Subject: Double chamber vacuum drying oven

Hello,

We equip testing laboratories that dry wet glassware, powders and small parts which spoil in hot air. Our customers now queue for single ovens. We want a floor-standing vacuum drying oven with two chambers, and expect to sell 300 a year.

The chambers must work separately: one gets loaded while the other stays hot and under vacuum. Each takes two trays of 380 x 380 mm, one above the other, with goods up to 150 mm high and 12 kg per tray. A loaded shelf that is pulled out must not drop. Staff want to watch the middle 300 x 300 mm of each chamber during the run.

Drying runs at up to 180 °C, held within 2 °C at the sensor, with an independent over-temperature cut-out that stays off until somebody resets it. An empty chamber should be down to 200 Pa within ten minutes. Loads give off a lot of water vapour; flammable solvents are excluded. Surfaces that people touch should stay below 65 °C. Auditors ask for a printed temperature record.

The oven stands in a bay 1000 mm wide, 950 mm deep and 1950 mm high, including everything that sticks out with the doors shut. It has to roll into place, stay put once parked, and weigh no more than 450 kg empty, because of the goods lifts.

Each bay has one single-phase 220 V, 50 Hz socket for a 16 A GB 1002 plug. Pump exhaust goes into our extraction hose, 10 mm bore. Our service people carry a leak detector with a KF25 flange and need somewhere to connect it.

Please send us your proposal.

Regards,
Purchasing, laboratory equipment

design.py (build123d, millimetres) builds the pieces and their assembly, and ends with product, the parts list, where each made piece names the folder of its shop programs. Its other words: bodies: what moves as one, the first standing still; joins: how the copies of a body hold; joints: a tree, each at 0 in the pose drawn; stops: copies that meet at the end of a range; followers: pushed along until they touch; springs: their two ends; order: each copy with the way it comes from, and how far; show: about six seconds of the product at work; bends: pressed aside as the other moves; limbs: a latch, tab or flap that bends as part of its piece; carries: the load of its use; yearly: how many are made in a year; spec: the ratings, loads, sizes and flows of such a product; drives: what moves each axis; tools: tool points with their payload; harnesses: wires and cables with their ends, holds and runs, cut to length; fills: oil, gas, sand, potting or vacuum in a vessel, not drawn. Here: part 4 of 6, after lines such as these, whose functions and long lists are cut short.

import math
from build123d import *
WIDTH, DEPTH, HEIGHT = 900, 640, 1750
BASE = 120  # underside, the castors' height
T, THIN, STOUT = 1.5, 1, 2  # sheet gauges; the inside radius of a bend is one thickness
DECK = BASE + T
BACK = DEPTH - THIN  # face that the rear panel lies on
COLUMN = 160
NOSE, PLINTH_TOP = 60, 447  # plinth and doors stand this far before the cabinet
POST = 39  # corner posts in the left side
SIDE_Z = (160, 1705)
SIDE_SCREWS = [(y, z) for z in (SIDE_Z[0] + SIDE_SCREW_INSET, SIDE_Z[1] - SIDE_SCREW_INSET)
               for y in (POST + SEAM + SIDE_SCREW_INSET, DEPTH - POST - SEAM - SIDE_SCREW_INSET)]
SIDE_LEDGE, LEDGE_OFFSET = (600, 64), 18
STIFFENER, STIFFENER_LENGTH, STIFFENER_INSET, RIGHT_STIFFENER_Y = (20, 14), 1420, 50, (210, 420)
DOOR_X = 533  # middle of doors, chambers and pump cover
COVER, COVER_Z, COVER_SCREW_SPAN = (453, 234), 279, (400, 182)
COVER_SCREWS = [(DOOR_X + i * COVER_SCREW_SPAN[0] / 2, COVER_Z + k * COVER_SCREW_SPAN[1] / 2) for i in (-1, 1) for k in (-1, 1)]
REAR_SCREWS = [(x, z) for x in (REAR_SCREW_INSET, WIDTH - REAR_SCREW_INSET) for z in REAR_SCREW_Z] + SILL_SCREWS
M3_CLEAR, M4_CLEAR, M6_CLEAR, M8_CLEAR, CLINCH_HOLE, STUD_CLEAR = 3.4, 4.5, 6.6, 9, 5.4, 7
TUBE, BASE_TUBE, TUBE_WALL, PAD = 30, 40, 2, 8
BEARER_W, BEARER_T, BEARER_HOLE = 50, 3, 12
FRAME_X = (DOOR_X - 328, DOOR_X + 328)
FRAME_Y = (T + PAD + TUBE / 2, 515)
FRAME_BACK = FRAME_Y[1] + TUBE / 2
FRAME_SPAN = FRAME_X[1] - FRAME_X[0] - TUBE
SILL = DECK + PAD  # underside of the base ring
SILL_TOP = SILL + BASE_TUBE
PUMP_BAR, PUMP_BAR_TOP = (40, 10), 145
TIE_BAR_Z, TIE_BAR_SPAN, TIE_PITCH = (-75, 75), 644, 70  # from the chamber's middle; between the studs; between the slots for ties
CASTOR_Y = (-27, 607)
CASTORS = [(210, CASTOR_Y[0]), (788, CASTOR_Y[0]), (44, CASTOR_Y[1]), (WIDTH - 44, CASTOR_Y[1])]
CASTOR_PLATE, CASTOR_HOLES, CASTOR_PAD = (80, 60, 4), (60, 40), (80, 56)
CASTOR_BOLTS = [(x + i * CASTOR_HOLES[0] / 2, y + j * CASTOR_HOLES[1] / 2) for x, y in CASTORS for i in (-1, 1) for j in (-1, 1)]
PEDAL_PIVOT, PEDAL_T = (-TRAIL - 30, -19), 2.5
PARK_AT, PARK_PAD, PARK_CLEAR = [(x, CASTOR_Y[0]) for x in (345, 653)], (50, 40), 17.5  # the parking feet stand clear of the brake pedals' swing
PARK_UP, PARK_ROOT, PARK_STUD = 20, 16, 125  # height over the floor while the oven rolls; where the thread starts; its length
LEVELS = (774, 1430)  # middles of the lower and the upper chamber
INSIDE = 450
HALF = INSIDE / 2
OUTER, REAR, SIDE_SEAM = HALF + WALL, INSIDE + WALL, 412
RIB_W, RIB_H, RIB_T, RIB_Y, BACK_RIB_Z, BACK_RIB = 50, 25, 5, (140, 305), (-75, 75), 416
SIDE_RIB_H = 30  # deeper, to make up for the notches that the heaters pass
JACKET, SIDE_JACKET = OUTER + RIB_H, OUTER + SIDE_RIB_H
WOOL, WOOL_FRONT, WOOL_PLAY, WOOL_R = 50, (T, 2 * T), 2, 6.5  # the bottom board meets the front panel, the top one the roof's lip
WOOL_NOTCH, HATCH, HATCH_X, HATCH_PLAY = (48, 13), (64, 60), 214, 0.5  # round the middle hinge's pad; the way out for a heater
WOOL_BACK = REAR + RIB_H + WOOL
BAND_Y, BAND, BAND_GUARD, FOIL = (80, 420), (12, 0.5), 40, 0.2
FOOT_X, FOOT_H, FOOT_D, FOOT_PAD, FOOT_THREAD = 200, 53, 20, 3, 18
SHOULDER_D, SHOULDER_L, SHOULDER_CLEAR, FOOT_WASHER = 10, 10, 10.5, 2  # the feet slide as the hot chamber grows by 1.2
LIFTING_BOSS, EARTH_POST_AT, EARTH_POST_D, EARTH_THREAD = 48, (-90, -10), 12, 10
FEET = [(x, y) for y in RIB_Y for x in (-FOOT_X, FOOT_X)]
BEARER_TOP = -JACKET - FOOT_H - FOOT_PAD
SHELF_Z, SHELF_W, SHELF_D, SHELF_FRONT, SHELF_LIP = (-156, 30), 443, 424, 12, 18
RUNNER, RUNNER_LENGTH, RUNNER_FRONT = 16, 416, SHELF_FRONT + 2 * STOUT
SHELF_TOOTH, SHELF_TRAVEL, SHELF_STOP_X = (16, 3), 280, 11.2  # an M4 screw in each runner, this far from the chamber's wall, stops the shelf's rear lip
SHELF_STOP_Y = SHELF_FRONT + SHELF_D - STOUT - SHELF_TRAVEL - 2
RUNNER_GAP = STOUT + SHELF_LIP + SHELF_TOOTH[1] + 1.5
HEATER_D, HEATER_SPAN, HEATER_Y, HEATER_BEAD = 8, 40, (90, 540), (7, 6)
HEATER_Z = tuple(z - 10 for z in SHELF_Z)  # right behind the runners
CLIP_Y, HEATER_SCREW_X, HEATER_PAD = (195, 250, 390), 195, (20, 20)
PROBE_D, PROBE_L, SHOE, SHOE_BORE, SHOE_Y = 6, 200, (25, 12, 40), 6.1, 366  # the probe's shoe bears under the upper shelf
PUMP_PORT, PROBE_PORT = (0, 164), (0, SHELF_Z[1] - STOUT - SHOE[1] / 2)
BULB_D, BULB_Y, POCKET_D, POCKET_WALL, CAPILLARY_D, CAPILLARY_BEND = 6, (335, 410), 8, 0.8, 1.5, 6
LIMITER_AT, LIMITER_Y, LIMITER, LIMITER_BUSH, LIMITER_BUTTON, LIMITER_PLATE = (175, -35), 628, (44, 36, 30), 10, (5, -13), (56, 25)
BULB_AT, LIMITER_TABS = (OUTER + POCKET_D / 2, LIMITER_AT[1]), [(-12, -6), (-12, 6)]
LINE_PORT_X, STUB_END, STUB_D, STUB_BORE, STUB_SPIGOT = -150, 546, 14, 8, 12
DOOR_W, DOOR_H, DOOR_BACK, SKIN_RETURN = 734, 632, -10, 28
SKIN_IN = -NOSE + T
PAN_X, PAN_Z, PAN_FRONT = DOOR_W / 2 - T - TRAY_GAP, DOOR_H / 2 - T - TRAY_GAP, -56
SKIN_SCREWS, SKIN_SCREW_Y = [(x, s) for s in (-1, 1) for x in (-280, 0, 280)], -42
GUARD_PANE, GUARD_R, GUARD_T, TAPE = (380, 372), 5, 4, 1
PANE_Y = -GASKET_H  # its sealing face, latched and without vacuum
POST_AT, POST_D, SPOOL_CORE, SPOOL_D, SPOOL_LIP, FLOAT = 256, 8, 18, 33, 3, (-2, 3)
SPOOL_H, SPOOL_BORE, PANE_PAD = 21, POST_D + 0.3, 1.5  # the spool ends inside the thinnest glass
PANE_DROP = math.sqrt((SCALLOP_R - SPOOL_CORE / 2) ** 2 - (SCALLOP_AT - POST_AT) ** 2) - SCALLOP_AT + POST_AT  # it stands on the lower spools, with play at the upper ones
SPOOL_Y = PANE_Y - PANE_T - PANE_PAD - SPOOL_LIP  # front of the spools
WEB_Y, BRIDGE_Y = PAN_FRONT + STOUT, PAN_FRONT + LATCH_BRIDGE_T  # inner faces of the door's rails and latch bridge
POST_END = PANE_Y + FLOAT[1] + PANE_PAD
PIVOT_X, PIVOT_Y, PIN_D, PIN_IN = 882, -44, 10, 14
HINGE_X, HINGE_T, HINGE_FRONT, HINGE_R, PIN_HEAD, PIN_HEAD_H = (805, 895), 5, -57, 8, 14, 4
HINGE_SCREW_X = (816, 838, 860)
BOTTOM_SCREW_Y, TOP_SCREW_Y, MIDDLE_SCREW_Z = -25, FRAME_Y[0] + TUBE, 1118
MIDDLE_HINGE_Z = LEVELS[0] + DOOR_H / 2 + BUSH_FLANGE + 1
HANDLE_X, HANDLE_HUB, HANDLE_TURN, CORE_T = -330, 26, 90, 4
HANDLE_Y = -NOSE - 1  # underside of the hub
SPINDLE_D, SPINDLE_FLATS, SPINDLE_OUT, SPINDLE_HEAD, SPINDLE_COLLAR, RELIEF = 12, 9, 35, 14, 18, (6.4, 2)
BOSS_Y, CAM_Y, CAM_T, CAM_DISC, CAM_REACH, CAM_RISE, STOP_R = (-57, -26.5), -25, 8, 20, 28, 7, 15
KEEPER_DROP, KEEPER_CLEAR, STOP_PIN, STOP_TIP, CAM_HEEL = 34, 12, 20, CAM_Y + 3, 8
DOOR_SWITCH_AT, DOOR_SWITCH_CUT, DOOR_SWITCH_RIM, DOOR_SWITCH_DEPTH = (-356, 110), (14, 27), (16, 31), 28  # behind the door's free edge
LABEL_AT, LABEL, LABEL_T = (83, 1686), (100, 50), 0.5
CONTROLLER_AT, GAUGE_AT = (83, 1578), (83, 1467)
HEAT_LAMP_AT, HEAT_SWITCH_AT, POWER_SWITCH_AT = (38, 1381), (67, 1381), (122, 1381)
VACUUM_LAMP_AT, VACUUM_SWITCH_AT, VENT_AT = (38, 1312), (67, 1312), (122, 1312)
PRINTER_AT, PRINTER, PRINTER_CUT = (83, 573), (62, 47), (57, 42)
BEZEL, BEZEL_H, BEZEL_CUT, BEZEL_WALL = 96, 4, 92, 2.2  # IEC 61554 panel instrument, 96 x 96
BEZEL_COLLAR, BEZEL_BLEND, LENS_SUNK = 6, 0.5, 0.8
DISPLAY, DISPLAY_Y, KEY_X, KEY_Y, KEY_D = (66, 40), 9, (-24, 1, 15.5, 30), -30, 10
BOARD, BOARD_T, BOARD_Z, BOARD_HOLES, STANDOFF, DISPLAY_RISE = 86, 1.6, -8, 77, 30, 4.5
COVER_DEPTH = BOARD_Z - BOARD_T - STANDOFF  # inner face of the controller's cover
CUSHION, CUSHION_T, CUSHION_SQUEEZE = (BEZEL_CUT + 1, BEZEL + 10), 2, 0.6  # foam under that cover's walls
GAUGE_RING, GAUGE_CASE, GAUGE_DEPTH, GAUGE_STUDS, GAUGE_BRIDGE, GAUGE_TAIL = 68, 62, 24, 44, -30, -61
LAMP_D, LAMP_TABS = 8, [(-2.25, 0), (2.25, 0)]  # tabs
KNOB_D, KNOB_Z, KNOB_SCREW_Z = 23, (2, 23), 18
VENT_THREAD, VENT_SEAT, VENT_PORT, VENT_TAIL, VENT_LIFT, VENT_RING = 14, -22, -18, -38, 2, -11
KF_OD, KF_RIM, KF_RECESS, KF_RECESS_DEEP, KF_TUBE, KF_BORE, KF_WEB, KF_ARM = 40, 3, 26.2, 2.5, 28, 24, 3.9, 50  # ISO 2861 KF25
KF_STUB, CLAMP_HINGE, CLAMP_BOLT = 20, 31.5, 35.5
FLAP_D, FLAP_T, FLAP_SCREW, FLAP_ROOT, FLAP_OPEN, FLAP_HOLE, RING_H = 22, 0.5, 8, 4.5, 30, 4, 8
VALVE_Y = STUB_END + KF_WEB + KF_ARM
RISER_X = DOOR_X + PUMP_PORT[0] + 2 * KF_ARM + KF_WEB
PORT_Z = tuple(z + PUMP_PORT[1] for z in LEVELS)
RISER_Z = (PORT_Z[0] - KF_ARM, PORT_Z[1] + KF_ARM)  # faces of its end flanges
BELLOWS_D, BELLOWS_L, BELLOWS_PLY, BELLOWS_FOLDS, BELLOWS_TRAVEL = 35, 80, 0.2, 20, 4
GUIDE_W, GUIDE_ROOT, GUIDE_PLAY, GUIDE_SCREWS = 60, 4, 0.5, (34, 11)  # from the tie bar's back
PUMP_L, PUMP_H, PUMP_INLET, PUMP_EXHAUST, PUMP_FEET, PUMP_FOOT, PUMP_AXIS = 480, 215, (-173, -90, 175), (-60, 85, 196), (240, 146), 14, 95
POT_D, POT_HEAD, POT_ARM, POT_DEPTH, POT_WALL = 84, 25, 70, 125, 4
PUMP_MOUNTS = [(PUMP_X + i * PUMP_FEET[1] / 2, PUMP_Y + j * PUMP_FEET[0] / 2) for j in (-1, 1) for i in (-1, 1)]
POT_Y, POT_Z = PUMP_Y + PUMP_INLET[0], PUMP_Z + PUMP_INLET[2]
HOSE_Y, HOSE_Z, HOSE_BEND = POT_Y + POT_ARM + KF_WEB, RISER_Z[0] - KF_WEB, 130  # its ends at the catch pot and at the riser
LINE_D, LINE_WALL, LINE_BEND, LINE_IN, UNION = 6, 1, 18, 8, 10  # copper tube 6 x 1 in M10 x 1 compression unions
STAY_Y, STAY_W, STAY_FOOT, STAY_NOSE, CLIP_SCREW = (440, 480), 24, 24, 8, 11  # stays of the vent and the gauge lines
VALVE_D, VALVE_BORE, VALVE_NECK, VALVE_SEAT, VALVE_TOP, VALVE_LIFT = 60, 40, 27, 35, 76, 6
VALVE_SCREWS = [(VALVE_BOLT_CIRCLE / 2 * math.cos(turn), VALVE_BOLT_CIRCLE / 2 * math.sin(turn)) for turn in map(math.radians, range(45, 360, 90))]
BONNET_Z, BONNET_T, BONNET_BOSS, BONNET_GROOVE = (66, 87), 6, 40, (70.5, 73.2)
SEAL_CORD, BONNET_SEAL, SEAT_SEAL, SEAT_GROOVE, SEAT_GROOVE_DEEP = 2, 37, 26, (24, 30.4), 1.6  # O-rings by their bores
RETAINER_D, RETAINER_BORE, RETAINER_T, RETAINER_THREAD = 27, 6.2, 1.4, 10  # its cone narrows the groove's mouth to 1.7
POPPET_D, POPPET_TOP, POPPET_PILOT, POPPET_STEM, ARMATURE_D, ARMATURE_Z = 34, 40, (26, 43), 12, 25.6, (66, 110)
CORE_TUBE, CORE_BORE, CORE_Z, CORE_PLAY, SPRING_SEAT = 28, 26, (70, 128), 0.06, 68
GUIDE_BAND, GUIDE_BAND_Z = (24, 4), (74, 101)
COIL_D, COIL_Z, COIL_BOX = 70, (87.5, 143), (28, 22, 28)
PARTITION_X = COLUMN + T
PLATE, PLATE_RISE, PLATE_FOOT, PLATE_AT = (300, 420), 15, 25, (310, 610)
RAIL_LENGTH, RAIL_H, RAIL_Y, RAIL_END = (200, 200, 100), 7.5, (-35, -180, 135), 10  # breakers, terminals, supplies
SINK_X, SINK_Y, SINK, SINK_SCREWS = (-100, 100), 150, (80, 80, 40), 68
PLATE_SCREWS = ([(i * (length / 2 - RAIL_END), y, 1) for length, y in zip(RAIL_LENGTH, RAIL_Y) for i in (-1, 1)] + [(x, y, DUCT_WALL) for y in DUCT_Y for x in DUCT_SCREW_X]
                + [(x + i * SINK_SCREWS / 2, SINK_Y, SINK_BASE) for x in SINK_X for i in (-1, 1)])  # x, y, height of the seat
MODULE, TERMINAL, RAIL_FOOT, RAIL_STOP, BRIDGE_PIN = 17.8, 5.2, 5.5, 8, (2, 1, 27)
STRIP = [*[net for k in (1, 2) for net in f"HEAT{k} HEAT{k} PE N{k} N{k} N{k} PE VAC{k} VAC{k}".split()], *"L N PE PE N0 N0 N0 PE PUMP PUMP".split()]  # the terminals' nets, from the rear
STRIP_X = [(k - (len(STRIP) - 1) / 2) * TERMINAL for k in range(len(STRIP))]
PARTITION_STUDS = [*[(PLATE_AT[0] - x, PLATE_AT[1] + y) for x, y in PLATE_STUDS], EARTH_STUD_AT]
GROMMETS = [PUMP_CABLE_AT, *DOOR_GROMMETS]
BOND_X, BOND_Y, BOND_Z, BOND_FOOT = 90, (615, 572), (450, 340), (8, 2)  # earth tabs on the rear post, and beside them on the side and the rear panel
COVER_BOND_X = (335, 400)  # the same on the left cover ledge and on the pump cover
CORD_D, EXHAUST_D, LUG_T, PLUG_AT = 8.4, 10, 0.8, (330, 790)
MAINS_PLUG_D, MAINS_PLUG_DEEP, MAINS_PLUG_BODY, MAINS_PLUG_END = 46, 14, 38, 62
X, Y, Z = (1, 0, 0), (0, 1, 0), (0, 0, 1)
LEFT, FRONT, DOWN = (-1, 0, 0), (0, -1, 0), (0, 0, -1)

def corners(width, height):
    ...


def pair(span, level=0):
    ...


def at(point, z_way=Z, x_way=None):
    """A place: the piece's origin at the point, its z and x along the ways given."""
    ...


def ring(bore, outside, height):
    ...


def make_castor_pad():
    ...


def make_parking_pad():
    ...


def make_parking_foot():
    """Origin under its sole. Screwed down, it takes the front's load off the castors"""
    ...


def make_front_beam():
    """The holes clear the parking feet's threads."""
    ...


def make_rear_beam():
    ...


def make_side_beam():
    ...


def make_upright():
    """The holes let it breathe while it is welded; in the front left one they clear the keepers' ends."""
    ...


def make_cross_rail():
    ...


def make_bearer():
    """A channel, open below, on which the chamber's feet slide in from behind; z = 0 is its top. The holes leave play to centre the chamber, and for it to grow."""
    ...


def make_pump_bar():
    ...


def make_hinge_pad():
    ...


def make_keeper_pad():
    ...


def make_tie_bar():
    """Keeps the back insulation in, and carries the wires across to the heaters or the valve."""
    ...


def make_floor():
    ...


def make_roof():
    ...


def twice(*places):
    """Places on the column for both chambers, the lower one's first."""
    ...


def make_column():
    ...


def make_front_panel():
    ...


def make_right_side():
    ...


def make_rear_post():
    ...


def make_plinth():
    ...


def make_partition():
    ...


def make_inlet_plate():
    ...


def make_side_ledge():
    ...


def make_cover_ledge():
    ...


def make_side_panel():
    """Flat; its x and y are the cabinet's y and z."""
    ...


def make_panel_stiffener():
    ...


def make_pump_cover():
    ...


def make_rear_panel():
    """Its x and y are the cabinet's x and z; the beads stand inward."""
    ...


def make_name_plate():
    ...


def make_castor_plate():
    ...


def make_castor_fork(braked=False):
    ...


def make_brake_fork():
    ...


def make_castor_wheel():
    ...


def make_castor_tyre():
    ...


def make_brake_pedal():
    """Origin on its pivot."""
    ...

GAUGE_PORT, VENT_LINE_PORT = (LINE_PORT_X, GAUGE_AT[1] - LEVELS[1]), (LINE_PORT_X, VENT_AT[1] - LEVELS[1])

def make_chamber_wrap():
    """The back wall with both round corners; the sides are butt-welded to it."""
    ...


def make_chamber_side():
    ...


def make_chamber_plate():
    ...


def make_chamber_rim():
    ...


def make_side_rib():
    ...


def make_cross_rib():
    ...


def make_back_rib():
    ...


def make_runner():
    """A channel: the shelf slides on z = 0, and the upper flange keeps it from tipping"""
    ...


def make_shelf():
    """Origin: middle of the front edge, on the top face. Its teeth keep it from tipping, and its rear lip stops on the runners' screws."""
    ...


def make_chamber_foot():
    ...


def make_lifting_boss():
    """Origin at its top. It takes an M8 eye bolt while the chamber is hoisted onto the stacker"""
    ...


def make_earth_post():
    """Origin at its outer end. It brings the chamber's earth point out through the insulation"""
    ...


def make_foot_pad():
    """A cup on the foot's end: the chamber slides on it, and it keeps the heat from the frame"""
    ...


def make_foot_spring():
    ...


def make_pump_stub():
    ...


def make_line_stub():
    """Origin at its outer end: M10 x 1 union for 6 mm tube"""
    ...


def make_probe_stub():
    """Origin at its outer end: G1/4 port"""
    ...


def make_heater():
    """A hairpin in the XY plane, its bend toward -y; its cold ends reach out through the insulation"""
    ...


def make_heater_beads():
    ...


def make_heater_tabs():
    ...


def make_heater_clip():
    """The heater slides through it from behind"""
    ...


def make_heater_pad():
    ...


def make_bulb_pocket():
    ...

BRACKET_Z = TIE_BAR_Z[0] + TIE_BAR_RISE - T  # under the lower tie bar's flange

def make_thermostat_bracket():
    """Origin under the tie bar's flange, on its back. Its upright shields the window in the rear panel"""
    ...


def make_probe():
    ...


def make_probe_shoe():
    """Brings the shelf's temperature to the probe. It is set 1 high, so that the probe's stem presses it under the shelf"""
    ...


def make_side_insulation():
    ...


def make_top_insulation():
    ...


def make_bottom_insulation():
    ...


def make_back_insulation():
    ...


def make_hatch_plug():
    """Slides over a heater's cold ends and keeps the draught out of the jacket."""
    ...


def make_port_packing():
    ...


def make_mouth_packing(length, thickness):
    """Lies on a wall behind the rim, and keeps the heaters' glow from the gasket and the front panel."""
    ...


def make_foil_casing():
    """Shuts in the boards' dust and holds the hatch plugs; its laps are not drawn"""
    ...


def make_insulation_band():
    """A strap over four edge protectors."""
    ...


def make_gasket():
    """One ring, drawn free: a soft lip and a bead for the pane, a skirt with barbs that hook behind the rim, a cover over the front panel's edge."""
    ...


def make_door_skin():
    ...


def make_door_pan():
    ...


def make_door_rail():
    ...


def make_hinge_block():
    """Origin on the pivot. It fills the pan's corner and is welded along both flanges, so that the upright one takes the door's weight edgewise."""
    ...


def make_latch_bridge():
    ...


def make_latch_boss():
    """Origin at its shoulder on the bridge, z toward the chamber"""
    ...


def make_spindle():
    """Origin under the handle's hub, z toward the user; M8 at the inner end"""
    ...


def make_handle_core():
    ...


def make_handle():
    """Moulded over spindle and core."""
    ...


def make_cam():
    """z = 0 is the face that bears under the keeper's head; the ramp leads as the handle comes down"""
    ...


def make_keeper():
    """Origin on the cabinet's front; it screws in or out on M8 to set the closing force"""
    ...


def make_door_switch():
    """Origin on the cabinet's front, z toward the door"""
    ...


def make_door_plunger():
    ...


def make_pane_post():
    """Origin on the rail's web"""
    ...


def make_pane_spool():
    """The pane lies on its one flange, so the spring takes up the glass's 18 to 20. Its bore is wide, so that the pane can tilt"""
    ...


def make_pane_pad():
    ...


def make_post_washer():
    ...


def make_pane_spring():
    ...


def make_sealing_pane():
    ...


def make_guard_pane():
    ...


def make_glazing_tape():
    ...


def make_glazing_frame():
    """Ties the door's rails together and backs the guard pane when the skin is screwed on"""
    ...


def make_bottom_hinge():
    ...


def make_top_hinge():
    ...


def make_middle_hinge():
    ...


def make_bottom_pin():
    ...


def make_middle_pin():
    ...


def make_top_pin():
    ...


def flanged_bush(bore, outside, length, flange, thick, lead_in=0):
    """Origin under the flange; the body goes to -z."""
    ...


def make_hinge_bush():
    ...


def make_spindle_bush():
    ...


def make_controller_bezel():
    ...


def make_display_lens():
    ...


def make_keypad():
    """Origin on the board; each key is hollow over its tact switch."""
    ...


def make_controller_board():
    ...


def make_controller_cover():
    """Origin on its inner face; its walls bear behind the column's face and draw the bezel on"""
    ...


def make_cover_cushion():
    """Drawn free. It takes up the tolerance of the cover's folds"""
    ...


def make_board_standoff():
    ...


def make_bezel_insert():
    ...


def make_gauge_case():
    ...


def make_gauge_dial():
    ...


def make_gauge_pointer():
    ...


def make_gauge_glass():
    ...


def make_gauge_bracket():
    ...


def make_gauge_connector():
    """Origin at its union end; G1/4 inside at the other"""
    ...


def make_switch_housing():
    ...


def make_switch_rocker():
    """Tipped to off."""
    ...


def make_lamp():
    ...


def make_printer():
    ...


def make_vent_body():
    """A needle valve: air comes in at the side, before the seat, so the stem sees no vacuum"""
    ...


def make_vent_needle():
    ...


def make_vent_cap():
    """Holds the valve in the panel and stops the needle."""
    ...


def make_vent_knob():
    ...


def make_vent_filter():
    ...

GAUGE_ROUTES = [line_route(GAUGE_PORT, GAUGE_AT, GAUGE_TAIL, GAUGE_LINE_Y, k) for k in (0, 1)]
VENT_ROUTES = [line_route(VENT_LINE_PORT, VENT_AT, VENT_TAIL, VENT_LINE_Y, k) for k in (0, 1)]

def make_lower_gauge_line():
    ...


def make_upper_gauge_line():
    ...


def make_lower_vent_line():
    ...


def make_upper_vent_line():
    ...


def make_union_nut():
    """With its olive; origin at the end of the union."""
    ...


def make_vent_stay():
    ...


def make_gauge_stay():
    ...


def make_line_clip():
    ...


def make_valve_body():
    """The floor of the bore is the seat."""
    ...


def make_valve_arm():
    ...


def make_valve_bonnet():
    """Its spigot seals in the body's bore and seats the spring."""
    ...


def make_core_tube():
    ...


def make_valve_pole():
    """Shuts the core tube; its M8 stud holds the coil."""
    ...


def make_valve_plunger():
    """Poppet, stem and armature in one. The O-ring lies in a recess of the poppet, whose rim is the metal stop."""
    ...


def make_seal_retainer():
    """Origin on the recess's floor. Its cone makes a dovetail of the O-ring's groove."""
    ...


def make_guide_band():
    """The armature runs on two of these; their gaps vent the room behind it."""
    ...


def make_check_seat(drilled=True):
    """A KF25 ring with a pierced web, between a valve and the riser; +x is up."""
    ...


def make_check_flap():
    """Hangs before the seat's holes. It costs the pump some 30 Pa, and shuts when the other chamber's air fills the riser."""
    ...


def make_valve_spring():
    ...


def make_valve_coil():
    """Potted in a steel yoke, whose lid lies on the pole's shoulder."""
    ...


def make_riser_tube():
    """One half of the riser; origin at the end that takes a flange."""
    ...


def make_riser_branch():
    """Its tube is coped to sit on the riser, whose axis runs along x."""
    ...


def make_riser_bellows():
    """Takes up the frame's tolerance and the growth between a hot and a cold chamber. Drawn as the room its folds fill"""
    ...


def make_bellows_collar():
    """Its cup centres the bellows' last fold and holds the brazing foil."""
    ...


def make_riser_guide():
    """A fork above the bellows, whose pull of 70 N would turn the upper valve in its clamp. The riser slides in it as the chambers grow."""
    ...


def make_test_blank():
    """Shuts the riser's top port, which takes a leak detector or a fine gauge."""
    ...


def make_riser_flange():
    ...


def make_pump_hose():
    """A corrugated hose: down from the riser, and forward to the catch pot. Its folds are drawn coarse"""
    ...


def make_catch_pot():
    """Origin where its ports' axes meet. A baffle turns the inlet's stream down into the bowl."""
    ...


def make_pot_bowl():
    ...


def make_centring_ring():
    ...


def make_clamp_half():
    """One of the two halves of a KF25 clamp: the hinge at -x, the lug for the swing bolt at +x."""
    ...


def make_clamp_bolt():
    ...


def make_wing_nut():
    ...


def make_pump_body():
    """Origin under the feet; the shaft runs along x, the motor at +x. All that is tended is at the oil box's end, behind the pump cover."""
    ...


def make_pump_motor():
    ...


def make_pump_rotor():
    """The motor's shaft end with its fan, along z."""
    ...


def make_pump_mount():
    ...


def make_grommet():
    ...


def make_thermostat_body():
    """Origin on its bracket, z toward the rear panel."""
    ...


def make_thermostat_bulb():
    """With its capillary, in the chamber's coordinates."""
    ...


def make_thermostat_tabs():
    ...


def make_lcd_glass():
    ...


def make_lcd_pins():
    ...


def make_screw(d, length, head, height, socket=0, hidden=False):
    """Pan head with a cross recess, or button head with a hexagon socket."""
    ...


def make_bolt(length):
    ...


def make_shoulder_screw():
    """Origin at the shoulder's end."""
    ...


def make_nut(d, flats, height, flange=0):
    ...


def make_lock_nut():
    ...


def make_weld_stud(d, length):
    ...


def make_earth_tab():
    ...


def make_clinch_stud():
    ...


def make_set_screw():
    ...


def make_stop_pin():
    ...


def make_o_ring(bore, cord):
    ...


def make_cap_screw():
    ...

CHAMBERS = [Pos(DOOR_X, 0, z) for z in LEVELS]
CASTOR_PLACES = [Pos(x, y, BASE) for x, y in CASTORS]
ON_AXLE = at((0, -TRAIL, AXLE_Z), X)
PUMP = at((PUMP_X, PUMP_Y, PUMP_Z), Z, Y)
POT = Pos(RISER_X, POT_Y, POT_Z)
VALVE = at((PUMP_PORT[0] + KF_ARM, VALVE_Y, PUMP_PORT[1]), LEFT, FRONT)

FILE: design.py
ON_PLATE = at((PARTITION_X - PLATE_RISE, *PLATE_AT), LEFT, FRONT)
HANDLE = at((HANDLE_X, HANDLE_Y, 0), FRONT)
DOOR_SWITCH = at((DOOR_SWITCH_AT[0], 0, DOOR_SWITCH_AT[1]), FRONT)
EARTH_TABS = [*[at((T, BOND_Y[0], z), X) for z in BOND_Z], at((T, BOND_Y[1], BOND_Z[0]), X), at((BOND_X, BACK, BOND_Z[1]), FRONT),
              *[at((x, y, COVER_Z), Y) for x, y in zip(COVER_BOND_X, (SKIN_IN + T, SKIN_IN))]]
POSTS = corners(2 * POST_AT, 2 * POST_AT)
WALLS = ((-1, LEFT), (1, X))
HEATERS = [at((s * (OUTER + HEATER_D / 2), 0, z), way, (0, 0, -s)) for s, way in WALLS for z in HEATER_Z]
HEATER_PADS = [at((x, REAR + PAD, z), Y) for level in HEATER_Z for x, z in pair(2 * HEATER_SCREW_X, level)]
EARTH_POST = at((EARTH_POST_AT[0], STUB_END, EARTH_POST_AT[1]), Y)
SHELF_STOPS = [Pos(s * (HALF - SHELF_STOP_X), SHELF_STOP_Y, z + RUNNER_GAP) for z in SHELF_Z for s, _ in WALLS]
CUTOUT = at((LIMITER_AT[0], LIMITER_Y, LIMITER_AT[1]), Y)
CUTOUT_BRACKET = Pos(LIMITER_AT[0], FRAME_BACK, BRACKET_Z)
ON_PROBE = at((PROBE_PORT[0], SHOE_Y, PROBE_PORT[1]), Y)
ON_POPPET = VALVE * at((0, 0, VALVE_SEAT + SEAT_GROOVE_DEEP), DOWN)
ON_DISPLAY = Pos(0, DISPLAY_Y, BOARD_Z + DISPLAY_RISE)
ON_SINKS = [ON_PLATE * at((x, SINK_Y, SINK[2]), Z, Y) for x in SINK_X]  # mains terminals down
ON_FLOOR = at((*PLUG_AT, MAINS_PLUG_D / 2), X)
BRIDGED = {poles: [STRIP.index(net) for net in dict.fromkeys(STRIP) if STRIP.count(net) == poles] for poles in (2, 3)}  # first terminal of each bridge
ROW_WIDTHS = (7 * MODULE, len(STRIP) * TERMINAL, 2 * MODULE + RAIL_STOP)
BOARD_POSTS = corners(BOARD_HOLES, BOARD_HOLES)
RISER_ENDS = [at((RISER_X, VALVE_Y, z), way, LEFT) for z, way in zip(RISER_Z, (Z, DOWN))]
BELLOWS = Pos(RISER_X, VALVE_Y, (sum(RISER_Z) - BELLOWS_L) / 2)
GUIDE = Pos(RISER_X, FRAME_BACK, LEVELS[1] + BRACKET_Z)
KF_JOINTS = [*[at((DOOR_X + PUMP_PORT[0], STUB_END + KF_WEB / 2, z), Y, Z) for z in PORT_Z],  # chamber to valve
             *[at((RISER_X - KF_ARM - KF_WEB / 2, VALVE_Y, z), X, Z) for z in PORT_Z],  # valve to riser
             at((RISER_X, VALVE_Y, RISER_Z[1] + KF_WEB / 2)),  # the test port
             at((RISER_X, VALVE_Y, HOSE_Z + KF_WEB / 2)), at((RISER_X, HOSE_Y - KF_WEB / 2, POT_Z), Y),  # the hose's ends
             at((RISER_X - POT_ARM - KF_WEB / 2, POT_Y, POT_Z), X, FRONT)]  # catch pot to pump
CHECK_JOINTS, PLAIN_JOINTS = KF_JOINTS[2:4], KF_JOINTS[:2] + KF_JOINTS[4:]
HINGE_SCREWS = [*[Pos(x, BOTTOM_SCREW_Y, PLINTH_TOP + HINGE_T) for x in HINGE_SCREW_X],
                *[at((x, -HINGE_T, MIDDLE_SCREW_Z), FRONT) for x in HINGE_SCREW_X],
                *[Pos(x, TOP_SCREW_Y, HEIGHT + HINGE_T) for x in HINGE_SCREW_X]]
PANEL_FIXINGS = [*[(at((0, y, z), LEFT), 2 * T) for y, z in SIDE_SCREWS],  # the screw's seat, and the grip down to its clinch nut
                 *[(at((x, -NOSE, z), FRONT), 2 * T) for x, z in COVER_SCREWS],
                 *[(at((x, DEPTH, z), Y), THIN + T) for x, z in REAR_SCREWS],
                 *[(ON_PLATE * Pos(*p), p[2] + T) for p in PLATE_SCREWS]]
STIFFENERS = [at((T, POST + STIFFENER_INSET, sum(SIDE_Z) / 2), X), at((T, DEPTH - POST - STIFFENER_INSET, sum(SIDE_Z) / 2), X, FRONT),
              *[at((WIDTH - T, y, sum(SIDE_Z) / 2), LEFT) for y in RIGHT_STIFFENER_Y]]
TIE_BAR_STUDS = [chamber * at((x, FRAME_BACK, z), Y) for chamber in CHAMBERS for level in TIE_BAR_Z for x, z in pair(TIE_BAR_SPAN, level)]
ON_PARTITION = [at((PARTITION_X, y, z), LEFT) for y, z in PARTITION_STUDS]
ON_STAYS = [Pos(x, y, z) for place, y in zip((VENT_AT, GAUGE_AT), STAY_Y) for x, z in twice(place)]
UNIONS = [chamber * at(Vector(route[end]) + Vector(0, LINE_IN, 0), Y) for routes in (VENT_ROUTES, GAUGE_ROUTES) for chamber, route in zip(CHAMBERS, routes) for end in (0, -1)]


def both(piece, *places):
    """Copies at these places on each chamber or door, the lower one's first."""
    return [chamber * place * piece for chamber in CHAMBERS for place in places or [Pos()]]


def on_column(piece, spots, *places):
    """Copies at these spots of each instrument set, the lower one's first."""
    return [at((x, 0, z), FRONT) * place * piece for x, z in twice(*spots) for place in places or [Pos()]]


def on_rail(row, along):
    return ON_PLATE * Pos(along, RAIL_Y[row], RAIL_H - RAIL_FOOT)


def many(piece, places):
    return [place * piece for place in places]


EARTH_PLACES, LIVE_PLACES = ([on_rail(1, x) for x, net in zip(STRIP_X, STRIP) if (net == "PE") == earthed] for earthed in (True, False))

if __name__ == "__main__":
    housing, rocker, lamp = make_switch_housing(), make_switch_rocker(), make_lamp()
    m3_screw, m4_screw, clinch_nut = make_screw(3, 6, 5.6, 2.4, hidden=True), make_screw(4, 8, 8, 3.1, hidden=True), flanged_bush(4, CLINCH_HOLE, 2.9, 7.9, 2)
    upright = Rot(0, 0, 90)
    assembly = Compound(children=[
        # Frame and shell
        Pos() * make_floor(),  # Floor-1
        *many(make_castor_pad(), [Pos(x, y, DECK) for x, y in CASTORS]),  # Castor pad
        *many(make_parking_pad(), [Pos(x, y, DECK) for x, y in PARK_AT]),  # Parking pad
        at((COLUMN + PAD, CASTOR_Y[0], SILL + BASE_TUBE / 2), X) * make_front_beam(),  # Front beam-1
        at((PAD, CASTOR_Y[1], SILL + BASE_TUBE / 2), X) * make_rear_beam(),  # Rear beam-1

        *many(make_side_beam(), [at((x, CASTOR_Y[0] + TUBE / 2, SILL + BASE_TUBE / 2), Y) for x in FRAME_X]),  # Side beam
        *many(make_pump_bar(), [Pos(DOOR_X, y, PUMP_BAR_TOP) for _, y in PUMP_MOUNTS[::2]]),  # Pump bar
        *many(make_upright(), [Pos(x, y, SILL_TOP) for x in FRAME_X for y in FRAME_Y]),  # Upright
        *both(make_cross_rail(), *[at((-FRAME_SPAN / 2, y, BEARER_TOP - TUBE / 2), X, FRONT) for y in FRAME_Y]),  # Cross rail
        *both(make_bearer(), *[Pos(x, 0, BEARER_TOP) for x in (-FOOT_X, FOOT_X)]),  # Bearer
        *both(make_keeper_pad(), at((HANDLE_X, T, -KEEPER_DROP), Y)),  # Keeper pad
        *many(make_hinge_pad(), [Pos(HINGE_SCREW_X[1], BOTTOM_SCREW_Y, PLINTH_TOP - T - PAD), at((HINGE_SCREW_X[1], T, MIDDLE_SCREW_Z), Y), Pos(HINGE_SCREW_X[1], TOP_SCREW_Y, HEIGHT - T - PAD)]),  # Hinge pad
        Pos() * make_partition(),  # Partition-1
        *many(make_grommet(), [at((PARTITION_X, y, z), LEFT) for y, z in GROMMETS]),  # Grommet
        *many(make_earth_tab(), EARTH_TABS),  # Earth tab
        Pos() * make_front_panel(),  # Front panel-1
        Pos() * make_column(),  # Column-1
        Pos() * make_plinth(),  # Plinth-1
        Pos() * make_right_side(),  # Right side-1
        Pos() * make_rear_post(),  # Rear post-1
        Pos() * make_roof(),  # Roof-1
        Pos() * make_inlet_plate(),  # Inlet plate-1
        *many(make_side_ledge(), [at((T, DEPTH / 2, SIDE_SCREWS[0][1] - LEDGE_OFFSET), X), at((T, DEPTH / 2, SIDE_SCREWS[2][1] + LEDGE_OFFSET), X, FRONT)]),  # Side ledge
        *many(make_cover_ledge(), [at((COVER_SCREWS[0][0] - LEDGE_OFFSET, SKIN_IN, COVER_Z), Y), at((COVER_SCREWS[2][0] + LEDGE_OFFSET, SKIN_IN, COVER_Z), Y, LEFT)]),  # Cover ledge
        *many(make_weld_stud(5, 12), TIE_BAR_STUDS),  # Frame stud
        *many(make_clinch_stud(), [stud * Pos(0, 0, -THIN) for stud in ON_PARTITION]),  # Partition stud
        *many(make_nut(5, 8, 5, 11.8), [*[stud * Pos(0, 0, T) for stud in TIE_BAR_STUDS + ON_PARTITION[:-1]], ON_PARTITION[-1] * Pos(0, 0, LUG_T)]),  # Cabinet nut
        *many(clinch_nut, [seat * Pos(0, 0, -grip) * Rot(180, 0, 0) for seat, grip in PANEL_FIXINGS]),  # Clinch nut
        *many(make_screw(4, 8, 8, 3.1), [seat for seat, _ in PANEL_FIXINGS]),  # Panel screw
        at((0, 0, 0), X) * make_side_panel(),  # Side panel-1
        *many(make_panel_stiffener(), STIFFENERS),  # Panel stiffener
        at((DOOR_X, -NOSE, COVER_Z), Y) * make_pump_cover(),  # Pump cover-1
        at((0, DEPTH, 0), FRONT) * make_rear_panel(),  # Rear panel-1
        at((LABEL_AT[0], 0, LABEL_AT[1]), FRONT) * make_name_plate(),  # Name plate-1
        *both(make_tie_bar(), *[Pos(0, FRAME_BACK, z) for z in TIE_BAR_Z]),  # Tie bar
        # Castors
        *many(make_castor_plate(), CASTOR_PLACES[:2]),  # Brake castor plate
        *many(make_brake_fork(), CASTOR_PLACES[:2]),  # Brake castor fork
        *many(make_castor_wheel(), [p * ON_AXLE for p in CASTOR_PLACES[:2]]),  # Brake castor wheel
        *many(make_castor_tyre(), [p * ON_AXLE for p in CASTOR_PLACES[:2]]),  # Brake castor tyre
        *many(make_brake_pedal(), [p * Pos(0, *PEDAL_PIVOT) for p in CASTOR_PLACES[:2]]),  # Brake castor pedal
        *many(make_castor_plate(), CASTOR_PLACES[2:]),  # Castor plate
        *many(make_castor_fork(), CASTOR_PLACES[2:]),  # Castor fork
        *many(make_castor_wheel(), [p * ON_AXLE for p in CASTOR_PLACES[2:]]),  # Castor wheel
        *many(make_castor_tyre(), [p * ON_AXLE for p in CASTOR_PLACES[2:]]),  # Castor tyre
        *many(make_bolt(16), [at((x, y, BASE - CASTOR_PLATE[2]), DOWN) for x, y in CASTOR_BOLTS]),  # Castor bolt
        *many(make_parking_foot(), [Pos(x, y, PARK_UP) for x, y in PARK_AT]),  # Parking foot
        *many(make_nut(16, 24, 8), [at((x, y, BASE), DOWN) for x, y in PARK_AT]),  # Parking nut
        # Chambers
        *both(make_chamber_wrap()),  # Chamber wrap
        *both(make_chamber_side(), at((-OUTER, 0, 0), X), at((HALF, 0, 0), X)),  # Chamber side
        *both(make_chamber_plate(), Pos(0, 0, -OUTER), Pos(0, 0, HALF)),  # Chamber plate
        *both(make_chamber_rim(), at((0, 0, 0), Y)),  # Chamber rim
        *both(make_side_rib(), *[at((s * OUTER, y, 0), way, (0, s, 0)) for s, way in WALLS for y in RIB_Y]),  # Side rib
        *both(make_cross_rib(), *[at((0, y, s * OUTER), (0, 0, s), Y) for s in (-1, 1) for y in RIB_Y]),  # Cross rib
        *both(make_back_rib(), *[at((0, REAR, z), Y, Z) for z in BACK_RIB_Z]),  # Back rib
        *both(make_runner(), *[at((s * HALF, RUNNER_FRONT + RUNNER_LENGTH / 2, z - STOUT), Z, (-s, 0, 0)) for z in SHELF_Z for s, _ in WALLS]),  # Runner
        *both(make_chamber_foot(), *[Pos(x, y, -JACKET - FOOT_H) for x, y in FEET]),  # Chamber foot
        *both(make_lifting_boss(), *[at((0, y, JACKET + LIFTING_BOSS), DOWN) for y in RIB_Y]),  # Lifting boss
        *both(make_earth_post(), EARTH_POST * Rot(180, 0, 0)),  # Earth post
        *both(ring(4.3, 9, 0.5), EARTH_POST * Pos(0, 0, LUG_T)),  # Earth washer
        *both(m4_screw, EARTH_POST * Pos(0, 0, LUG_T + 0.5)),  # Earth screw
        *both(make_pump_stub(), at((PUMP_PORT[0], INSIDE, PUMP_PORT[1]), Y)),  # Pump stub
        *both(make_riser_flange(), at((PUMP_PORT[0], STUB_END, PUMP_PORT[1]), FRONT)),  # Port flange
        *both(make_line_stub(), *[at((x, STUB_END, z), FRONT) for x, z in (VENT_LINE_PORT, GAUGE_PORT)]),  # Line stub
        *both(make_probe_stub(), at((PROBE_PORT[0], STUB_END, PROBE_PORT[1]), FRONT)),  # Probe stub
        *both(ring(13.3, 18, 1.5), at((PROBE_PORT[0], STUB_END, PROBE_PORT[1]), Y)),  # Probe seal
        *both(make_probe(), at((PROBE_PORT[0], STUB_END + 1.5, PROBE_PORT[1]), Y)),  # Probe
        *both(make_probe_shoe(), ON_PROBE),  # Probe shoe
        *both(make_set_screw(), ON_PROBE * at((PROBE_D / 2 + 8, 0, 0), X)),  # Shoe screw
        *both(make_heater(), *HEATERS),  # Heater
        *both(make_heater_beads(), *HEATERS),  # Heater beads
        *both(make_heater_tabs(), *HEATERS),  # Heater tabs
        *both(make_heater_clip(), *[at((s * OUTER, y, z), way) for s, way in WALLS for z in HEATER_Z for y in CLIP_Y]),  # Heater clip
        *both(make_heater_pad(), *HEATER_PADS),  # Heater pad
        *both(m4_screw, *[pad * Pos(0, 0, T) for pad in HEATER_PADS]),  # Heater screw
        *both(make_bulb_pocket(), at((BULB_AT[0], BULB_Y[0], BULB_AT[1]), Y)),  # Bulb pocket
        *both(make_thermostat_body(), CUTOUT),  # Limit thermostat
        *both(make_thermostat_bulb()),  # Thermostat bulb
        *both(make_nut(LIMITER_BUSH, 14, 3), CUTOUT * Pos(0, 0, STOUT)),  # Thermostat nut
        *both(make_thermostat_bracket(), CUTOUT_BRACKET),  # Thermostat bracket
        *both(clinch_nut, *[CUTOUT_BRACKET * at((*p, -STOUT), DOWN) for p in pair(*GUIDE_SCREWS)]),  # Bracket nut
        *both(make_thermostat_tabs(), CUTOUT),  # Thermostat tabs
        *both(m4_screw, *[CUTOUT_BRACKET * Pos(*p, T) for p in pair(*GUIDE_SCREWS)]),  # Thermostat screw
        *both(make_mouth_packing(2 * OUTER, SIDE_RIB_H), Rot(0, -90, 0), Rot(0, 90, 0)),  # Side packing
        *both(make_mouth_packing(2 * SIDE_JACKET, RIB_H), Rot(0, 180, 0), Pos()),  # Cross packing
        *both(make_back_insulation(), at((0, WOOL_BACK, 0), FRONT)),  # Back insulation
        *both(make_hatch_plug(), *[at((s * HATCH_X, WOOL_BACK, z - HATCH_PLAY / 2), FRONT, way) for s, way in WALLS for z in HEATER_Z]),  # Hatch plug
        *both(make_port_packing(), at((PUMP_PORT[0], WOOL_BACK - WOOL, PUMP_PORT[1]), Y)),  # Port packing
        *both(make_side_insulation(), *[at((s * SIDE_JACKET, (T + WOOL_BACK) / 2, 0), way) for s, way in WALLS]),  # Side insulation
        *both(make_top_insulation(), Pos(0, 0, JACKET)),  # Top insulation
        *both(make_bottom_insulation(), Pos(0, 0, -JACKET - WOOL)),  # Bottom insulation
        *both(make_foil_casing()),  # Foil casing
        *both(make_insulation_band(), *[at((0, y, 0), Y) for y in BAND_Y]),  # Insulation band
        *both(make_foot_pad(), *[Pos(x, y, BEARER_TOP) for x, y in FEET]),  # Foot pad
        *both(ring(SHOULDER_CLEAR, 20, FOOT_WASHER), *[at((x, y, BEARER_TOP - BEARER_T), DOWN) for x, y in FEET]),  # Foot washer
        *both(make_foot_spring(), *[at((x, y, BEARER_TOP - BEARER_T - FOOT_WASHER), DOWN) for x, y in FEET]),  # Foot wave washer
        *both(make_shoulder_screw(), *[at((x, y, BEARER_TOP + FOOT_PAD), DOWN) for x, y in FEET]),  # Foot bolt
        *both(make_gasket(), at((0, 0, 0), FRONT)),  # Door gasket
        *both(make_shelf(), *[Pos(0, SHELF_FRONT, z) for z in SHELF_Z]),  # Shelf
        *both(make_cap_screw(), *SHELF_STOPS),  # Shelf screw
        *both(make_nut(4, 7, 2.2), *[stop * at((0, 0, -STOUT), DOWN) for stop in SHELF_STOPS]),  # Shelf nut
        # Doors
        *both(make_door_pan()),  # Door pan
        *both(make_door_skin()),  # Door skin
        *both(make_screw(3.5, 9.5, 6.6, 2.6), *[at((x, SKIN_SCREW_Y, s * DOOR_H / 2), (0, 0, s)) for x, s in SKIN_SCREWS]),  # Skin screw
        *both(make_door_rail(), *[Pos(0, WEB_Y, s * POST_AT) for s in (-1, 1)]),  # Door rail
        *both(make_hinge_block(), *[at((PIVOT_X - DOOR_X, PIVOT_Y, s * (PAN_Z - T)), (0, 0, -s), (-s, 0, 0)) for s in (-1, 1)]),  # Hinge block
        *both(make_hinge_bush(), *[at((PIVOT_X - DOOR_X, PIVOT_Y, s * PAN_Z), (0, 0, s)) for s in (-1, 1)]),  # Hinge bush
        *both(make_glazing_tape(), *[at((0, SKIN_IN + y, 0), Y) for y in (0, TAPE + GUARD_T)]),  # Glazing tape
        *both(make_guard_pane(), at((0, SKIN_IN + TAPE, 0), Y)),  # Guard pane
        *both(make_glazing_frame()),  # Glazing frame
        *both(make_pane_post(), *[at((x, WEB_Y, z), Y) for x, z in POSTS]),  # Pane post
        *both(make_pane_spring(), *[at((x, WEB_Y, z), Y) for x, z in POSTS]),  # Pane spring
        *both(make_pane_spool(), *[at((x, SPOOL_Y, z), Y) for x, z in POSTS]),  # Pane spool
        *both(make_sealing_pane(), at((0, PANE_Y, -PANE_DROP), FRONT)),  # Sealing pane
        *both(make_pane_pad(), *[at((x, y, z), Y) for y in (SPOOL_Y + SPOOL_LIP, POST_END - PANE_PAD) for x, z in POSTS]),  # Pane pad
        *both(make_post_washer(), *[at((x, POST_END, z), Y) for x, z in POSTS]),  # Post washer
        *both(make_screw(5, 10, 9.5, 2.75, 3), *[at((x, POST_END + STOUT, z), Y) for x, z in POSTS]),  # Post screw
        *both(make_latch_bridge(), Pos(HANDLE_X, 0, 0)),  # Latch bridge
        *both(make_latch_boss(), at((HANDLE_X, BRIDGE_Y, 0), Y)),  # Latch boss
        *both(make_stop_pin(), at((HANDLE_X, STOP_TIP, STOP_R), Y)),  # Stop pin
        *both(make_spindle_bush(), at((HANDLE_X, BOSS_Y[0], 0), FRONT), at((HANDLE_X, BOSS_Y[1], 0), Y)),  # Spindle bush
        *both(make_spindle(), HANDLE),  # Spindle
        *both(make_handle_core(), HANDLE * Pos(0, 0, SPINDLE_OUT)),  # Handle core
        *both(make_handle(), HANDLE),  # Handle
        *both(ring(13, 20, 0.5), at((HANDLE_X, CAM_Y, 0), FRONT)),  # Wave washer
        *both(make_cam(), at((HANDLE_X, CAM_Y, 0), FRONT)),  # Cam
        *both(ring(8.4, 16, 1.6), at((HANDLE_X, CAM_Y + CAM_T, 0), Y)),  # Cam washer
        *both(make_lock_nut(), at((HANDLE_X, CAM_Y + CAM_T + 1.6, 0), Y)),  # Cam nut
        *both(make_keeper(), at((HANDLE_X, 0, -KEEPER_DROP), FRONT)),  # Keeper
        *both(make_nut(8, 13, 4), at((HANDLE_X, 0, -KEEPER_DROP), FRONT)),  # Keeper nut
        *both(make_door_switch(), DOOR_SWITCH),  # Door switch
        *both(make_door_plunger(), DOOR_SWITCH),  # Door plunger
        Pos(PIVOT_X, PIVOT_Y, PLINTH_TOP) * make_bottom_hinge(),  # Bottom hinge-1
        Pos(PIVOT_X, PIVOT_Y, PLINTH_TOP) * make_bottom_pin(),  # Bottom pin-1
        Pos(PIVOT_X, PIVOT_Y, MIDDLE_HINGE_Z) * make_middle_hinge(),  # Middle hinge-1
        Pos(PIVOT_X, PIVOT_Y, MIDDLE_HINGE_Z) * make_middle_pin(),  # Middle pin-1
        Pos(PIVOT_X, PIVOT_Y, HEIGHT) * make_top_hinge(),  # Top hinge-1
        Pos(PIVOT_X, PIVOT_Y, HEIGHT) * make_top_pin(),  # Top pin-1
        *many(make_screw(6, 14, 10.5, 3.3, 4), HINGE_SCREWS),  # Hinge screw
        # Control column
        *on_column(make_controller_bezel(), [CONTROLLER_AT]),  # Controller bezel
        *on_column(make_display_lens(), [CONTROLLER_AT], Pos(0, DISPLAY_Y, BEZEL_H - LENS_SUNK)),  # Display lens
        *on_column(make_keypad(), [CONTROLLER_AT], Pos(0, KEY_Y, BOARD_Z)),  # Keypad
        *on_column(make_controller_board(), [CONTROLLER_AT], Pos(0, 0, BOARD_Z - BOARD_T)),  # Controller board
        *on_column(make_lcd_glass(), [CONTROLLER_AT], ON_DISPLAY),  # Display
        *on_column(make_lcd_pins(), [CONTROLLER_AT], ON_DISPLAY),  # Display pins
        *on_column(make_bezel_insert(), [CONTROLLER_AT], *[at((*p, BOARD_Z), DOWN) for p in BOARD_POSTS]),  # Bezel insert
        *on_column(make_board_standoff(), [CONTROLLER_AT], *[at((*p, BOARD_Z - BOARD_T), DOWN) for p in BOARD_POSTS]),  # Board standoff
        *on_column(make_controller_cover(), [CONTROLLER_AT], Pos(0, 0, COVER_DEPTH)),  # Controller cover
        *on_column(make_cover_cushion(), [CONTROLLER_AT], Pos(0, 0, -T - CUSHION_T)),  # Cover cushion
        *on_column(m3_screw, [CONTROLLER_AT], *[at((*p, COVER_DEPTH - THIN), DOWN) for p in BOARD_POSTS]),  # Controller screw
        *on_column(make_gauge_case(), [GAUGE_AT]),  # Gauge case
        *on_column(make_gauge_dial(), [GAUGE_AT]),  # Gauge dial
        *on_column(make_gauge_pointer(), [GAUGE_AT]),  # Gauge pointer
        *on_column(make_gauge_glass(), [GAUGE_AT]),  # Gauge glass
        *on_column(make_gauge_bracket(), [GAUGE_AT]),  # Gauge bracket
        *on_column(make_nut(4, 7, 3.2), [GAUGE_AT], *[at((*p, GAUGE_BRIDGE - T), DOWN) for p in pair(GAUGE_STUDS)]),  # Gauge nut
        *on_column(make_gauge_connector(), [GAUGE_AT], Pos(0, 0, GAUGE_TAIL)),  # Gauge connector
        *on_column(housing, [POWER_SWITCH_AT], upright),  # Power switch
        *on_column(rocker, [POWER_SWITCH_AT], upright),  # Power rocker
        *on_column(housing, [HEAT_SWITCH_AT]),  # Heat switch
        *on_column(rocker, [HEAT_SWITCH_AT]),  # Heat rocker
        *on_column(housing, [VACUUM_SWITCH_AT]),  # Vacuum switch
        *on_column(rocker, [VACUUM_SWITCH_AT]),  # Vacuum rocker
        *on_column(lamp, [HEAT_LAMP_AT]),  # Heat lamp
        *on_column(lamp, [VACUUM_LAMP_AT]),  # Vacuum lamp
        *on_column(make_nut(LAMP_D, 11, 2), [HEAT_LAMP_AT, VACUUM_LAMP_AT], at((0, 0, -T), DOWN)),  # Lamp nut
        *on_column(make_vent_body(), [VENT_AT]),  # Vent body
        *on_column(make_vent_needle(), [VENT_AT]),  # Vent needle
        *on_column(make_o_ring(4, 1.5), [VENT_AT], Pos(0, 0, VENT_RING)),  # Needle seal
        *on_column(make_vent_cap(), [VENT_AT]),  # Vent cap
        *on_column(make_vent_knob(), [VENT_AT]),  # Vent knob
        *on_column(make_set_screw(), [VENT_AT], at((0, -10.5, KNOB_SCREW_Z), FRONT)),  # Knob screw
        *on_column(make_vent_filter(), [VENT_AT], at((0, -10, VENT_PORT), FRONT)),  # Vent filter
        at((PRINTER_AT[0], 0, PRINTER_AT[1]), FRONT) * make_printer(),  # Printer-1
        # Vacuum lines and pump
        CHAMBERS[0] * make_lower_vent_line(),  # Lower vent line-1
        CHAMBERS[1] * make_upper_vent_line(),  # Upper vent line-1
        CHAMBERS[0] * make_lower_gauge_line(),  # Lower gauge line-1
        CHAMBERS[1] * make_upper_gauge_line(),  # Upper gauge line-1
        *many(make_union_nut(), UNIONS),  # Union nut
        *many(make_vent_stay(), ON_STAYS[:2]),  # Vent stay
        *many(make_gauge_stay(), ON_STAYS[2:]),  # Gauge stay
        *many(clinch_nut, [stay * at((CLIP_SCREW, 0, -LINE_D / 2 - T), DOWN) for stay in ON_STAYS]),  # Stay nut
        *many(make_line_clip(), ON_STAYS),  # Line clip
        *many(m4_screw, [stay * Pos(CLIP_SCREW, 0, THIN - LINE_D / 2) for stay in ON_STAYS]),  # Clip screw
        *both(make_valve_body(), VALVE),  # Valve body
        *both(make_valve_arm(), VALVE * at((KF_ARM, 0, KF_ARM), LEFT)),  # Valve arm
        *both(make_valve_plunger(), VALVE),  # Valve plunger
        *both(make_o_ring(SEAT_SEAL, SEAL_CORD), VALVE * Pos(0, 0, VALVE_SEAT + SEAT_GROOVE_DEEP / 2)),  # Seat seal
        *both(make_seal_retainer(), ON_POPPET),  # Seal retainer
        *both(make_screw(6, 10, 10.5, 3.3, 4, hidden=True), ON_POPPET * Pos(0, 0, RETAINER_T)),  # Retainer screw
        *both(make_guide_band(), *[VALVE * Pos(0, 0, z) for z in GUIDE_BAND_Z]),  # Guide band
        *both(make_valve_spring(), VALVE * Pos(0, 0, POPPET_TOP)),  # Valve spring
        *both(make_valve_bonnet(), VALVE),  # Valve bonnet
        *both(make_o_ring(BONNET_SEAL, SEAL_CORD), VALVE * Pos(0, 0, sum(BONNET_GROOVE) / 2)),  # Bonnet seal
        *both(make_cap_screw(), *[VALVE * Pos(*p, VALVE_TOP + BONNET_T) for p in VALVE_SCREWS]),  # Bonnet screw
        *both(make_core_tube(), VALVE * Pos(0, 0, CORE_Z[0])),  # Core tube
        *both(make_valve_pole(), VALVE),  # Valve pole
        *both(make_valve_coil(), VALVE),  # Valve coil
        *both(make_lock_nut(), VALVE * Pos(0, 0, COIL_Z[1])),  # Coil nut
        *many(make_riser_tube(), [end * Pos(0, 0, KF_STUB) for end in RISER_ENDS]),  # Riser tube
        *many(make_riser_flange(), RISER_ENDS),  # Riser flange
        *many(make_riser_branch(), [at((RISER_X - KF_ARM, VALVE_Y, z), X, Z) for z in PORT_Z]),  # Riser branch
        BELLOWS * make_riser_bellows(),  # Riser bellows-1
        *many(make_bellows_collar(), [BELLOWS * Rot(180, 0, 0), BELLOWS * Pos(0, 0, BELLOWS_L)]),  # Bellows collar
        GUIDE * make_riser_guide(),  # Riser guide-1
        *many(clinch_nut, [GUIDE * at((*p, -STOUT), DOWN) for p in pair(*GUIDE_SCREWS)]),  # Guide nut
        *many(m4_screw, [GUIDE * Pos(*p, T) for p in pair(*GUIDE_SCREWS)]),  # Guide screw

        Pos(RISER_X, VALVE_Y, RISER_Z[1] + KF_WEB) * make_test_blank(),  # Test blank-1
        Pos(RISER_X, VALVE_Y, HOSE_Z) * make_pump_hose(),  # Pump hose-1
        POT * make_catch_pot(),  # Catch pot-1
        POT * make_pot_bowl(),  # Pot bowl-1
        *many(make_check_seat(), CHECK_JOINTS),  # Check seat
        *many(make_check_flap(), [joint * Pos(0, 0, RING_H / 2) for joint in CHECK_JOINTS]),  # Check flap
        *many(m3_screw, [joint * Pos(FLAP_SCREW, 0, RING_H / 2 + FLAP_T) for joint in CHECK_JOINTS]),  # Flap screw
        *many(make_centring_ring(), PLAIN_JOINTS),  # Centring ring
        *many(make_o_ring(KF_TUBE, 5), KF_JOINTS),  # Centring seal
        *many(make_clamp_half(), [joint * Rot(turn, 0, 0) for joint in KF_JOINTS for turn in (0, 180)]),  # Clamp half
        *many(make_clamp_bolt(), [joint * at((CLAMP_BOLT, 9, 0), Y) for joint in KF_JOINTS]),  # Clamp bolt
        *many(make_wing_nut(), [joint * at((CLAMP_BOLT, -9, 0), FRONT) for joint in KF_JOINTS]),  # Wing nut
        *many(make_pump_mount(), [Pos(x, y, PUMP_BAR_TOP) for x, y in PUMP_MOUNTS]),  # Pump mount
        PUMP * make_pump_body(),  # Pump body-1
        PUMP * make_pump_motor(),  # Pump motor-1
        PUMP * at((0, 0, PUMP_AXIS), X) * make_pump_rotor(),  # Pump rotor-1
